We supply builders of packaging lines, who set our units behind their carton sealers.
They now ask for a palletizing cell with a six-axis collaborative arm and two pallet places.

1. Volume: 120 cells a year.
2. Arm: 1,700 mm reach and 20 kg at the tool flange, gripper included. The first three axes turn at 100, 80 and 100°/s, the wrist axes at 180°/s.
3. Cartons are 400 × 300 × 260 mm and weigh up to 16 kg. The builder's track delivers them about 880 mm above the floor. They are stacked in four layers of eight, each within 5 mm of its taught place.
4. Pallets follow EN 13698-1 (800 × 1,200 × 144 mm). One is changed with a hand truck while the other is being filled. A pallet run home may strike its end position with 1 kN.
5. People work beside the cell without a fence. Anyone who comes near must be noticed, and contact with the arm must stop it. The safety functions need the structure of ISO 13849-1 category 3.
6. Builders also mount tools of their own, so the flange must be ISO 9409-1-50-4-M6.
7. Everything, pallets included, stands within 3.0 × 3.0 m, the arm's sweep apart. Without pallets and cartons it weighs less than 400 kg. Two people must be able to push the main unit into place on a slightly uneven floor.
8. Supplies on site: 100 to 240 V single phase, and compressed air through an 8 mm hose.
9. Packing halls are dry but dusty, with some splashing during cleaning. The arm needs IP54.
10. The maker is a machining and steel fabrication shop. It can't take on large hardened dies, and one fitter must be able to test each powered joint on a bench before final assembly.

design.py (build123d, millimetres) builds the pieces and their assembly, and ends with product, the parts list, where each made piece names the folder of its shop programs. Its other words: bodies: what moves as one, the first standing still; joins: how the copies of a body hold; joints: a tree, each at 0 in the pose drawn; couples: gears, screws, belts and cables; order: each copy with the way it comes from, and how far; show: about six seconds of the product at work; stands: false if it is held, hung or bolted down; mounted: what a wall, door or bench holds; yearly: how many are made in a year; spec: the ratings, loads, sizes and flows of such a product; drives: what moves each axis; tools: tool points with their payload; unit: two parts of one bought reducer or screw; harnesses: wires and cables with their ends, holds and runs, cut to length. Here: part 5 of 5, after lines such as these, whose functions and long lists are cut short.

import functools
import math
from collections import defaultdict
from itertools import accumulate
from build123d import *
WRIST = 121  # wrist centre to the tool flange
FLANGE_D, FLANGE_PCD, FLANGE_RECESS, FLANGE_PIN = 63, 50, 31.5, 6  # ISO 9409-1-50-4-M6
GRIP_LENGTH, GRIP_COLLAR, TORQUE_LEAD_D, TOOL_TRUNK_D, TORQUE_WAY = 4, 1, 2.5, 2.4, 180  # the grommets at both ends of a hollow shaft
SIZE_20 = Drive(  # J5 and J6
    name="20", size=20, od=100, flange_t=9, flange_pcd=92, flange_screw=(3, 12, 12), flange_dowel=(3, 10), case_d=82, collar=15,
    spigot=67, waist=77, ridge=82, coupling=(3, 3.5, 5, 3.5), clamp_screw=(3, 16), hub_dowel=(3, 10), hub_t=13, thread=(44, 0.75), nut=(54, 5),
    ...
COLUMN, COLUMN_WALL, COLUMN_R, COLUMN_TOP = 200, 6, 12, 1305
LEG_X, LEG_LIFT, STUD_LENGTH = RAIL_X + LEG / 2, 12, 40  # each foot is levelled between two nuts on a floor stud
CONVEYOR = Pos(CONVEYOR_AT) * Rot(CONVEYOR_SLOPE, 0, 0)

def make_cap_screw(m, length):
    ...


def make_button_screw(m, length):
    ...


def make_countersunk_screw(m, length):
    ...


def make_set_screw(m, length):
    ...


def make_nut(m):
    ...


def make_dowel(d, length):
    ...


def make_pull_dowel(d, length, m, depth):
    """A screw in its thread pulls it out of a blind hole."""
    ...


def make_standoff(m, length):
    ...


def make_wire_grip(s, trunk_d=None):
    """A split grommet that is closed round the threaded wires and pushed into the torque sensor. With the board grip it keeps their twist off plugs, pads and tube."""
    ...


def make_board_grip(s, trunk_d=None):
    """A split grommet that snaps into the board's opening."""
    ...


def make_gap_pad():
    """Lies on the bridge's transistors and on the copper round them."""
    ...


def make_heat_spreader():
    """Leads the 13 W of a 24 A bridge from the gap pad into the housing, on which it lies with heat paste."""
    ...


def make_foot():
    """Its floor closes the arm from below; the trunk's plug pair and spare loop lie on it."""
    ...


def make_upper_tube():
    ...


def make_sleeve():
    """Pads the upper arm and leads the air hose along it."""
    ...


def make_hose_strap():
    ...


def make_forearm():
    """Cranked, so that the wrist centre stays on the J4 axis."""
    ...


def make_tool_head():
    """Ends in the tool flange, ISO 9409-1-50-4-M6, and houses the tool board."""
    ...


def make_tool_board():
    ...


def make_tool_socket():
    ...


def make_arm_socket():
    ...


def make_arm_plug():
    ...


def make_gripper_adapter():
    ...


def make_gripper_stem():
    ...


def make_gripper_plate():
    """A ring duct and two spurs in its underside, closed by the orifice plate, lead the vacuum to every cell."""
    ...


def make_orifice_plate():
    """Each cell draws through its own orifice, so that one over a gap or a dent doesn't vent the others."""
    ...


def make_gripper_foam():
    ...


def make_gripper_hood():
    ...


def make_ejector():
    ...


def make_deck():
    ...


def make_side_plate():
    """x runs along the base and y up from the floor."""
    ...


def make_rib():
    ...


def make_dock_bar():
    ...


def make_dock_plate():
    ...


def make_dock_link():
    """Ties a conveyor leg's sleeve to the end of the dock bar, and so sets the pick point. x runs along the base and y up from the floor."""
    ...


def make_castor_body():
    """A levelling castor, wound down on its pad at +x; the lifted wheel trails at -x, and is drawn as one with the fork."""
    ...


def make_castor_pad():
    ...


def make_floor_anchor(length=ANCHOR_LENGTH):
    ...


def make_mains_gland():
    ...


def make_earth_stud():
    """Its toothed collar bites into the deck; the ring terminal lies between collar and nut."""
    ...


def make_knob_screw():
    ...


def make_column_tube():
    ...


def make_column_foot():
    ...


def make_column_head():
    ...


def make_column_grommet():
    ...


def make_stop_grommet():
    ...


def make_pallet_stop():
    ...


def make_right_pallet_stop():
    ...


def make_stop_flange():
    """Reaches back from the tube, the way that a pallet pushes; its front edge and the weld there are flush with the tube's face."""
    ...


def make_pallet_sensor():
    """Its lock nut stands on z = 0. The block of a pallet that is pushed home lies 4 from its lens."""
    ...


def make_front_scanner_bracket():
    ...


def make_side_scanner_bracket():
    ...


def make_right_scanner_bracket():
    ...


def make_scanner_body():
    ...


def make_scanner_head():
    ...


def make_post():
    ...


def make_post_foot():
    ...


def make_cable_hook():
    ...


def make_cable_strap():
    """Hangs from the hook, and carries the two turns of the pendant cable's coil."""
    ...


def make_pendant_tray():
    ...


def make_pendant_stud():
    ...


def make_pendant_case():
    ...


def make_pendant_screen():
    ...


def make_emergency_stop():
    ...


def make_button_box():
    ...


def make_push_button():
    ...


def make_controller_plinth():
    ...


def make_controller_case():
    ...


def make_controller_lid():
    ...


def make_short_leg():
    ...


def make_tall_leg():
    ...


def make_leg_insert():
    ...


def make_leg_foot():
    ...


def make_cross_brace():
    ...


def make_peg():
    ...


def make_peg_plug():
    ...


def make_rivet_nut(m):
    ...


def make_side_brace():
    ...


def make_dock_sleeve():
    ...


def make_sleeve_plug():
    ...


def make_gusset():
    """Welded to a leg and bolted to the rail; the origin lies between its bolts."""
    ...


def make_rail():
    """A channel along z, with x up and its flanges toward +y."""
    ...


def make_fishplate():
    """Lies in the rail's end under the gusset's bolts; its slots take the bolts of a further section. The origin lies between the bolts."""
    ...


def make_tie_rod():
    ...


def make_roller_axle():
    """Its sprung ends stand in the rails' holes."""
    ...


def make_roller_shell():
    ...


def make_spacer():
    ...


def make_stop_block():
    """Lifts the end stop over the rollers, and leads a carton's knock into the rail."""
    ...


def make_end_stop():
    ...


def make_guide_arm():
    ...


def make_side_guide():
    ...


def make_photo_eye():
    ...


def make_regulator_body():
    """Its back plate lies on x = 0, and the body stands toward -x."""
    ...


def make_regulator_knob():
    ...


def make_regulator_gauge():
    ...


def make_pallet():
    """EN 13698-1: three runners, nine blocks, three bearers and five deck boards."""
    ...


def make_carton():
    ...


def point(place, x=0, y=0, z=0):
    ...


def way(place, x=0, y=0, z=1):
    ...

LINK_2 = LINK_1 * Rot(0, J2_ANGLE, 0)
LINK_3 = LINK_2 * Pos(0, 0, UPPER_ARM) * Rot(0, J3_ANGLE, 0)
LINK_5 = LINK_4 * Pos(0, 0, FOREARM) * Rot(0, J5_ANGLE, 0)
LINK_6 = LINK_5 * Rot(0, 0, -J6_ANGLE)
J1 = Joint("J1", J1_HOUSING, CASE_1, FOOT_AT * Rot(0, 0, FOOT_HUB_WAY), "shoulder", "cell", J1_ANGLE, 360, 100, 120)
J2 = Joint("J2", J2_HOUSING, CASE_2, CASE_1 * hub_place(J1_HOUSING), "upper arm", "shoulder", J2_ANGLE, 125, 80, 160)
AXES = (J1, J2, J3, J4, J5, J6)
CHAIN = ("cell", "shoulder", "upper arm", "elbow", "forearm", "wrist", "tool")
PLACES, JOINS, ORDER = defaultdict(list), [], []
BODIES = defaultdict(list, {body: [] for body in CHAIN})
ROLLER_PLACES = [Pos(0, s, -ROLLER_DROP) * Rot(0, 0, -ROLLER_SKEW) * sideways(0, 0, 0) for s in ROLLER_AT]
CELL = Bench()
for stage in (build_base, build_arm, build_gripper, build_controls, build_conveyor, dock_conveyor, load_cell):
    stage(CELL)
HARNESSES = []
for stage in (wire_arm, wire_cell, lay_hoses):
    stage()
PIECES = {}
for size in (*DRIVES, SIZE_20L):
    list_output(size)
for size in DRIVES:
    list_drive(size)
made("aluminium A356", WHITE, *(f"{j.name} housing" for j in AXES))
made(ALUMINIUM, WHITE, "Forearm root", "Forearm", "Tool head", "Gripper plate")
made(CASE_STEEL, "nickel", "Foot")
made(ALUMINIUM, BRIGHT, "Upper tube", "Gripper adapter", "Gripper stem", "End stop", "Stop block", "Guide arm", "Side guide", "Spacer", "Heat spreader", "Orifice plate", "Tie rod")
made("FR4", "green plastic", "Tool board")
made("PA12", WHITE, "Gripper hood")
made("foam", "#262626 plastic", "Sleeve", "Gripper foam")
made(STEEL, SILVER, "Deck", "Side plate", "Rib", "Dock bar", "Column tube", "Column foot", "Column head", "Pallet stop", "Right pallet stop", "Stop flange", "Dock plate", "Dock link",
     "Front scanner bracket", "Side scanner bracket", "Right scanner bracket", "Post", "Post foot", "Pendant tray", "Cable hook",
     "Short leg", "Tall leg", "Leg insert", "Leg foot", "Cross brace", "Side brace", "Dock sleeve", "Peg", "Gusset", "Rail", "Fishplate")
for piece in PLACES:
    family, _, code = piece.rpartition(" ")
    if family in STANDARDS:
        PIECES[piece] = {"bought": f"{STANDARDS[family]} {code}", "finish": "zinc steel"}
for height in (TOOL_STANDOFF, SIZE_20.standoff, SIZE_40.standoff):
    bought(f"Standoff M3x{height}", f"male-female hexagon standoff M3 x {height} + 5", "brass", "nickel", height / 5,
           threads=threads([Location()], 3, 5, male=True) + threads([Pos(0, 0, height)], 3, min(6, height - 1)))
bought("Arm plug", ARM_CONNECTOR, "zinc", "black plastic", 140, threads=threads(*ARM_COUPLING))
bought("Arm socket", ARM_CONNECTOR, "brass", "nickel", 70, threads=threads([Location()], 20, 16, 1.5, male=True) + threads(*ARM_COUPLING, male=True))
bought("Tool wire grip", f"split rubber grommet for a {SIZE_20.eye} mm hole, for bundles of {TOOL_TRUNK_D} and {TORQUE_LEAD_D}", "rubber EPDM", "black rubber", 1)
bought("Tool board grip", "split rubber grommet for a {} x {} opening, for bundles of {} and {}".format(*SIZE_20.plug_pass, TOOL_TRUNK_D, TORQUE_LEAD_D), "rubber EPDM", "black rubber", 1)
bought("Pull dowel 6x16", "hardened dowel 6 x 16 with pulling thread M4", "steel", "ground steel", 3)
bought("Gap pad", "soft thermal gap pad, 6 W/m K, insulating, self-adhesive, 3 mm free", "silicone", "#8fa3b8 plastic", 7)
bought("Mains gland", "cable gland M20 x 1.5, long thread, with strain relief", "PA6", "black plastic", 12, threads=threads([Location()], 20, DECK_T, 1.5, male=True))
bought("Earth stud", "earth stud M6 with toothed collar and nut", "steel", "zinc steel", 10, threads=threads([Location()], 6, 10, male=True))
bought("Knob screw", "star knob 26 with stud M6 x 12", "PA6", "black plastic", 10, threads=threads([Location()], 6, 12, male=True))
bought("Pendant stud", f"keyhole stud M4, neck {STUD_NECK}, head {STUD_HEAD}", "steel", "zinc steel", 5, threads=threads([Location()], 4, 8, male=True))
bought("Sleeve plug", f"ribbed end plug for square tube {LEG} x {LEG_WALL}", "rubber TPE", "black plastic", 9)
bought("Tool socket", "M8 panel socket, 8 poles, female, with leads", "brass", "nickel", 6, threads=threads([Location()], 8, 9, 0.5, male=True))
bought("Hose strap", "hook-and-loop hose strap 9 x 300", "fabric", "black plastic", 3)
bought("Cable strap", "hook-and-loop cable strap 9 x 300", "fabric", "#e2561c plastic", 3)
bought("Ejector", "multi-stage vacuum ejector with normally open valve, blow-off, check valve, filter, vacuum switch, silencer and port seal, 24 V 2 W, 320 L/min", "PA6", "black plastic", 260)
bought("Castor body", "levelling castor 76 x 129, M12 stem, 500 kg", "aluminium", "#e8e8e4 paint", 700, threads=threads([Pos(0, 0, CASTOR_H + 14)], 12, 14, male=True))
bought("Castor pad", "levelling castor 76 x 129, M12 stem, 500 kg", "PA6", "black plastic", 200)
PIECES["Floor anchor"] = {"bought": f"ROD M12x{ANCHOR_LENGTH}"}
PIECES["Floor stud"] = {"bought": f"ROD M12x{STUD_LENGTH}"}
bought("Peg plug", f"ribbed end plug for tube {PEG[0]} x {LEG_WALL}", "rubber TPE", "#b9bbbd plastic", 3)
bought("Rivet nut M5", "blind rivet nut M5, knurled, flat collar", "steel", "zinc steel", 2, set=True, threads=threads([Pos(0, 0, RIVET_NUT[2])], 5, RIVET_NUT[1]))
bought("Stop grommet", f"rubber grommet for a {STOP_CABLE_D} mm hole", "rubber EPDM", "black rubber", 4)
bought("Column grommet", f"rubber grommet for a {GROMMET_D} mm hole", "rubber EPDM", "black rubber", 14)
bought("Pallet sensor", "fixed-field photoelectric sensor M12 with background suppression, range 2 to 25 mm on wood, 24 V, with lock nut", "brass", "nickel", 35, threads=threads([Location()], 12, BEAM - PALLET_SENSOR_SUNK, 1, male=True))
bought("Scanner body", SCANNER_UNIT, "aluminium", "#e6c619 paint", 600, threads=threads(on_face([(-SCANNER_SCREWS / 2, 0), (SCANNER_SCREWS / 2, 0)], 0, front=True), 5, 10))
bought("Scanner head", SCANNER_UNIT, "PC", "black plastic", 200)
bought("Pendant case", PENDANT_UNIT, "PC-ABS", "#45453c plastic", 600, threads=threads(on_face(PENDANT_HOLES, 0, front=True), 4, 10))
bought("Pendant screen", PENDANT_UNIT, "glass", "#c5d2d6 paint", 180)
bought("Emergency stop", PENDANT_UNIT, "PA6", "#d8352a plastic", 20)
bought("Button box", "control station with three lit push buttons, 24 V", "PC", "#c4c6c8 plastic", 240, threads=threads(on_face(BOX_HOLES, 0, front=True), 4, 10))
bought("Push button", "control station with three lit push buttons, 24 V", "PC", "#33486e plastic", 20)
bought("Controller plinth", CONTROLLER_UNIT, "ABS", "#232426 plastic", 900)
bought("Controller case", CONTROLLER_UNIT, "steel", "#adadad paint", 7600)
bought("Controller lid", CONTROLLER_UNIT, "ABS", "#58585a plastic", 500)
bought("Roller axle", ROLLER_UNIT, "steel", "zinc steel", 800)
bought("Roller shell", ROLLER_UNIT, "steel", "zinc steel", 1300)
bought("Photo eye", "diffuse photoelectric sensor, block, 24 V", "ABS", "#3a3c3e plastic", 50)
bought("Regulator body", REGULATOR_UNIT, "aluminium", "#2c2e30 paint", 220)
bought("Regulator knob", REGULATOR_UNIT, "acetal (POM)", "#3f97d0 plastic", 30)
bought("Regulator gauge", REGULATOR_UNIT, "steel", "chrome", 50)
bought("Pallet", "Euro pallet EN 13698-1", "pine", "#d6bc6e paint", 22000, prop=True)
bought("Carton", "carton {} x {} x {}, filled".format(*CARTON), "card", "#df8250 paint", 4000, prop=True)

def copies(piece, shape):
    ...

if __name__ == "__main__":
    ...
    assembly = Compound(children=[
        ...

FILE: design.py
        *copies("Forearm", make_forearm()),  # Forearm
        *copies("Tool head", make_tool_head()),  # Tool head
        *copies("Gripper plate", make_gripper_plate()),  # Gripper plate
        *copies("Foot", make_foot()),  # Foot
        *copies("Upper tube", make_upper_tube()),  # Upper tube
        *copies("Gripper adapter", make_gripper_adapter()),  # Gripper adapter
        *copies("Gripper stem", make_gripper_stem()),  # Gripper stem
        *copies("End stop", make_end_stop()),  # End stop
        *copies("Stop block", make_stop_block()),  # Stop block
        *copies("Guide arm", make_guide_arm()),  # Guide arm
        *copies("Side guide", make_side_guide()),  # Side guide
        *copies("Spacer", make_spacer()),  # Spacer
        *copies("Heat spreader", make_heat_spreader()),  # Heat spreader
        *copies("Orifice plate", make_orifice_plate()),  # Orifice plate
        *copies("Tie rod", make_tie_rod()),  # Tie rod
        *copies("Tool board", make_tool_board()),  # Tool board
        *copies("Gripper hood", make_gripper_hood()),  # Gripper hood
        *copies("Sleeve", make_sleeve()),  # Sleeve
        *copies("Gripper foam", make_gripper_foam()),  # Gripper foam
        *copies("Deck", make_deck()),  # Deck
        *copies("Side plate", make_side_plate()),  # Side plate
        *copies("Rib", make_rib()),  # Rib
        *copies("Dock bar", make_dock_bar()),  # Dock bar
        *copies("Column tube", make_column_tube()),  # Column tube
        *copies("Column foot", make_column_foot()),  # Column foot
        *copies("Column head", make_column_head()),  # Column head
        *copies("Pallet stop", make_pallet_stop()),  # Pallet stop
        *copies("Right pallet stop", make_right_pallet_stop()),  # Right pallet stop
        *copies("Stop flange", make_stop_flange()),  # Stop flange
        *copies("Dock plate", make_dock_plate()),  # Dock plate
        *copies("Dock link", make_dock_link()),  # Dock link
        *copies("Front scanner bracket", make_front_scanner_bracket()),  # Front scanner bracket
        *copies("Side scanner bracket", make_side_scanner_bracket()),  # Side scanner bracket
        *copies("Right scanner bracket", make_right_scanner_bracket()),  # Right scanner bracket
        *copies("Post", make_post()),  # Post
        *copies("Post foot", make_post_foot()),  # Post foot
        *copies("Pendant tray", make_pendant_tray()),  # Pendant tray
        *copies("Cable hook", make_cable_hook()),  # Cable hook
        *copies("Short leg", make_short_leg()),  # Short leg
        *copies("Tall leg", make_tall_leg()),  # Tall leg
        *copies("Leg insert", make_leg_insert()),  # Leg insert
        *copies("Leg foot", make_leg_foot()),  # Leg foot
        *copies("Cross brace", make_cross_brace()),  # Cross brace
        *copies("Side brace", make_side_brace()),  # Side brace
        *copies("Dock sleeve", make_dock_sleeve()),  # Dock sleeve
        *copies("Peg", make_peg()),  # Peg
        *copies("Gusset", make_gusset()),  # Gusset
        *copies("Rail", make_rail()),  # Rail
        *copies("Fishplate", make_fishplate()),  # Fishplate
        *copies("Nut M12", make_nut(12)),  # Nut M12
        *copies("Cap screw M12x30", make_cap_screw(12, 30)),  # Cap screw M12x30
        *copies("Cap screw M10x25", make_cap_screw(10, 25)),  # Cap screw M10x25
        *copies("Cap screw M5x10", make_cap_screw(5, 10)),  # Cap screw M5x10
        *copies("Button screw M6x10", make_button_screw(6, 10)),  # Button screw M6x10
        *copies("Dowel 6x16", make_dowel(6, 16)),  # Dowel 6x16
        *copies("Cap screw M8x25", make_cap_screw(8, 25)),  # Cap screw M8x25
        *copies("Dowel 5x12", make_dowel(5, 12)),  # Dowel 5x12
        *copies("Cap screw M5x12", make_cap_screw(5, 12)),  # Cap screw M5x12
        *copies("Cap screw M8x20", make_cap_screw(8, 20)),  # Cap screw M8x20
        *copies("Cap screw M10x20", make_cap_screw(10, 20)),  # Cap screw M10x20
        *copies("Set screw M4x6", make_set_screw(4, 6)),  # Set screw M4x6
        *copies("Cap screw M4x25", make_cap_screw(4, 25)),  # Cap screw M4x25
        *copies("Cap screw M8x45", make_cap_screw(8, 45)),  # Cap screw M8x45
        *copies("Cap screw M3x6", make_cap_screw(3, 6)),  # Cap screw M3x6
        *copies("Cap screw M5x20", make_cap_screw(5, 20)),  # Cap screw M5x20
        *copies("Countersunk screw M3x10", make_countersunk_screw(3, 10)),  # Countersunk screw M3x10
        *copies("Countersunk screw M6x16", make_countersunk_screw(6, 16)),  # Countersunk screw M6x16
        *copies("Dowel 4x10", make_dowel(4, 10)),  # Dowel 4x10
        *copies("Cap screw M4x10", make_cap_screw(4, 10)),  # Cap screw M4x10
        *copies("Cap screw M8x16", make_cap_screw(8, 16)),  # Cap screw M8x16
        *copies("Cap screw M6x35", make_cap_screw(6, 35)),  # Cap screw M6x35
        *copies("Cap screw M4x20", make_cap_screw(4, 20)),  # Cap screw M4x20
        *copies("Cap screw M4x16", make_cap_screw(4, 16)),  # Cap screw M4x16
        *copies("Dowel 3x10", make_dowel(3, 10)),  # Dowel 3x10
        *copies("Cap screw M3x8", make_cap_screw(3, 8)),  # Cap screw M3x8
        *copies("Cap screw M4x12", make_cap_screw(4, 12)),  # Cap screw M4x12
        *copies("Set screw M3x5", make_set_screw(3, 5)),  # Set screw M3x5
        *copies("Cap screw M3x20", make_cap_screw(3, 20)),  # Cap screw M3x20
        *copies("Cap screw M3x25", make_cap_screw(3, 25)),  # Cap screw M3x25
        *copies("Cap screw M3x16", make_cap_screw(3, 16)),  # Cap screw M3x16
        *copies("Countersunk screw M4x10", make_countersunk_screw(4, 10)),  # Countersunk screw M4x10
        *copies("Cap screw M3x12", make_cap_screw(3, 12)),  # Cap screw M3x12
        *copies("Cap screw M3x5", make_cap_screw(3, 5)),  # Cap screw M3x5
        *copies("Countersunk screw M3x8", make_countersunk_screw(3, 8)),  # Countersunk screw M3x8
        *copies("Cap screw M6x20", make_cap_screw(6, 20)),  # Cap screw M6x20
        *copies("Cap screw M4x30", make_cap_screw(4, 30)),  # Cap screw M4x30
        *copies("Button screw M4x16", make_button_screw(4, 16)),  # Button screw M4x16
        *copies("Button screw M8x25", make_button_screw(8, 25)),  # Button screw M8x25
        *copies("Nut M8", make_nut(8)),  # Nut M8
        *copies("Button screw M8x16", make_button_screw(8, 16)),  # Button screw M8x16
        *copies("Cap screw M8x30", make_cap_screw(8, 30)),  # Cap screw M8x30
        *copies("Cap screw M8x80", make_cap_screw(8, 80)),  # Cap screw M8x80
        *copies("Cap screw M8x55", make_cap_screw(8, 55)),  # Cap screw M8x55
        *copies("Countersunk screw M6x25", make_countersunk_screw(6, 25)),  # Countersunk screw M6x25
        *copies("Cap screw M4x35", make_cap_screw(4, 35)),  # Cap screw M4x35
        *copies("Cap screw M5x16", make_cap_screw(5, 16)),  # Cap screw M5x16
        *copies("Standoff M3x5", make_standoff(3, 5)),  # Standoff M3x5
        *copies("Standoff M3x12", make_standoff(3, 12)),  # Standoff M3x12
        *copies("Standoff M3x18", make_standoff(3, 18)),  # Standoff M3x18
        *copies("Arm plug", make_arm_plug()),  # Arm plug
        *copies("Arm socket", make_arm_socket()),  # Arm socket
        *copies("Tool wire grip", make_wire_grip(SIZE_20, TOOL_TRUNK_D)),  # Tool wire grip
        *copies("Tool board grip", make_board_grip(SIZE_20, TOOL_TRUNK_D)),  # Tool board grip
        *copies("Pull dowel 6x16", make_pull_dowel(6, 16, 4, 10)),  # Pull dowel 6x16
        *copies("Gap pad", make_gap_pad()),  # Gap pad
        *copies("Mains gland", make_mains_gland()),  # Mains gland
        *copies("Earth stud", make_earth_stud()),  # Earth stud
        *copies("Knob screw", make_knob_screw()),  # Knob screw
        *copies("Pendant stud", make_pendant_stud()),  # Pendant stud
        *copies("Sleeve plug", make_sleeve_plug()),  # Sleeve plug
        *copies("Tool socket", make_tool_socket()),  # Tool socket
        *copies("Hose strap", make_hose_strap()),  # Hose strap
        *copies("Cable strap", make_cable_strap()),  # Cable strap
        *copies("Ejector", make_ejector()),  # Ejector
        *copies("Castor body", make_castor_body()),  # Castor body
        *copies("Castor pad", make_castor_pad()),  # Castor pad
        *copies("Floor anchor", make_floor_anchor()),  # Floor anchor
        *copies("Floor stud", make_floor_anchor(STUD_LENGTH)),  # Floor stud
        *copies("Peg plug", make_peg_plug()),  # Peg plug
        *copies("Rivet nut M5", make_rivet_nut(5)),  # Rivet nut M5
        *copies("Stop grommet", make_stop_grommet()),  # Stop grommet
        *copies("Column grommet", make_column_grommet()),  # Column grommet
        *copies("Pallet sensor", make_pallet_sensor()),  # Pallet sensor
        *copies("Scanner body", make_scanner_body()),  # Scanner body
        *copies("Scanner head", make_scanner_head()),  # Scanner head
        *copies("Pendant case", make_pendant_case()),  # Pendant case
        *copies("Pendant screen", make_pendant_screen()),  # Pendant screen
        *copies("Emergency stop", make_emergency_stop()),  # Emergency stop
        *copies("Button box", make_button_box()),  # Button box
        *copies("Push button", make_push_button()),  # Push button
        *copies("Controller plinth", make_controller_plinth()),  # Controller plinth
        *copies("Controller case", make_controller_case()),  # Controller case
        *copies("Controller lid", make_controller_lid()),  # Controller lid
        *copies("Roller axle", make_roller_axle()),  # Roller axle
        *copies("Roller shell", make_roller_shell()),  # Roller shell
        *copies("Photo eye", make_photo_eye()),  # Photo eye
        *copies("Regulator body", make_regulator_body()),  # Regulator body
        *copies("Regulator knob", make_regulator_knob()),  # Regulator knob
        *copies("Regulator gauge", make_regulator_gauge()),  # Regulator gauge
        *copies("Pallet", make_pallet()),  # Pallet
        *copies("Carton", make_carton()),  # Carton
    ])

product = {
    "name": "Palletizing cell with a six-axis collaborative arm",
    "yearly": 120,
    "pieces": PIECES,
    "bodies": BODIES,
    "joins": JOINS,
    "joints": [
        *({"name": j.name, "type": "hinge", "on": CHAIN[k], "moves": CHAIN[k + 1], "at": point(centre), "axis": way(j.case),
           "range": [round(-j.limit - j.angle, 1), round(j.limit - j.angle, 1)]}
          for k, (j, centre) in enumerate(zip(AXES, (Pos(0, 0, COLUMN_TOP), LINK_2, LINK_3, LINK_5, LINK_5, LINK_6 * Pos(0, 0, WRIST))))),
        *({"name": j.rotor, "type": "hinge", "on": j.fixed, "moves": j.rotor, "at": point(j.case, z=j.drive.z_stack), "axis": way(j.case)} for j in AXES),
        *({"name": f"roller {k}", "type": "hinge", "on": "cell", "moves": f"roller {k}", "at": point(CONVEYOR * place), "axis": way(CONVEYOR * place)} for k, place in enumerate(ROLLER_PLACES, 1)),
    ],
    # The cup turns against its wave generator; at J1 and J2 the cup stands still and the housing turns.
    "couples": [{"follows": j.rotor, "drive": j.name, "ratio": j.ratio * (1 if j in (J1, J2) else -1), "between": [j.copy["generator"], j.copy["flexspline"]], "unit": True} for j in AXES],
    "drives": [{"joint": j.name, "by": [j.copy["stator"], j.copy["rotor"]], "rated": j.rated, "peak": j.peak, "speed": j.speed, "brake": True} for j in AXES],
    "tools": [{"on": "Tool head-1", "at": point(LINK_6, z=WRIST), "payload_kg": 20}],
    "stands": False,
    "mounted": [f"{piece}-{k}" for piece in ("Floor anchor", "Floor stud") for k in range(1, 5)],  # both go on into the floor
    "harnesses": HARNESSES,
    "order": ORDER,
    "show": [
        {"move": {"J1": 14.9, "J2": -22.9, "J3": -5.1, "J4": 4.3, "J5": 36, "J6": -8.8}, "seconds": 0.6},
        {"move": {"J1": 14.2, "J2": 30.2, "J3": -1.1, "J4": -0.2, "J5": 6.5, "J6": -73.9}, "seconds": 1},
        {"move": {"J1": 0.6, "J2": 67, "J3": 8.1, "J4": 2.4, "J5": -30, "J6": -110.9}, "seconds": 0.9},
        {"move": {"J1": -3.6, "J2": 97.6, "J3": -5.2, "J4": 25.4, "J5": -43.5, "J6": -132.5}, "seconds": 0.7},
        {"move": {"J1": -3.6, "J2": 103.2, "J3": -11.1, "J4": 24.9, "J5": -43.3, "J6": -132}, "seconds": 0.3},
        {"move": {"J1": -6.8, "J2": 51.4, "J3": 16.3, "J4": -3.3, "J5": -23, "J6": -106.8}, "seconds": 1},
        {"move": {"J1": -63.1, "J2": 23.2, "J3": -0.2, "J4": -26.4, "J5": 23.5, "J6": -120.1}, "seconds": 1},
        {"move": {"J1": -113.2, "J2": 22.7, "J3": 14, "J4": -41.4, "J5": 6.7, "J6": -142.3}, "seconds": 0.8},
        {"move": {"J1": -113.2, "J2": 27.3, "J3": 16.5, "J4": -42.1, "J5": -0.1, "J6": -140.3}, "seconds": 0.3},
    ],
    "spec": {"grams": 340000, "volts": 48, "mates": [["Tool head-1", f"PCD {FLANGE_PCD}"]]},
}
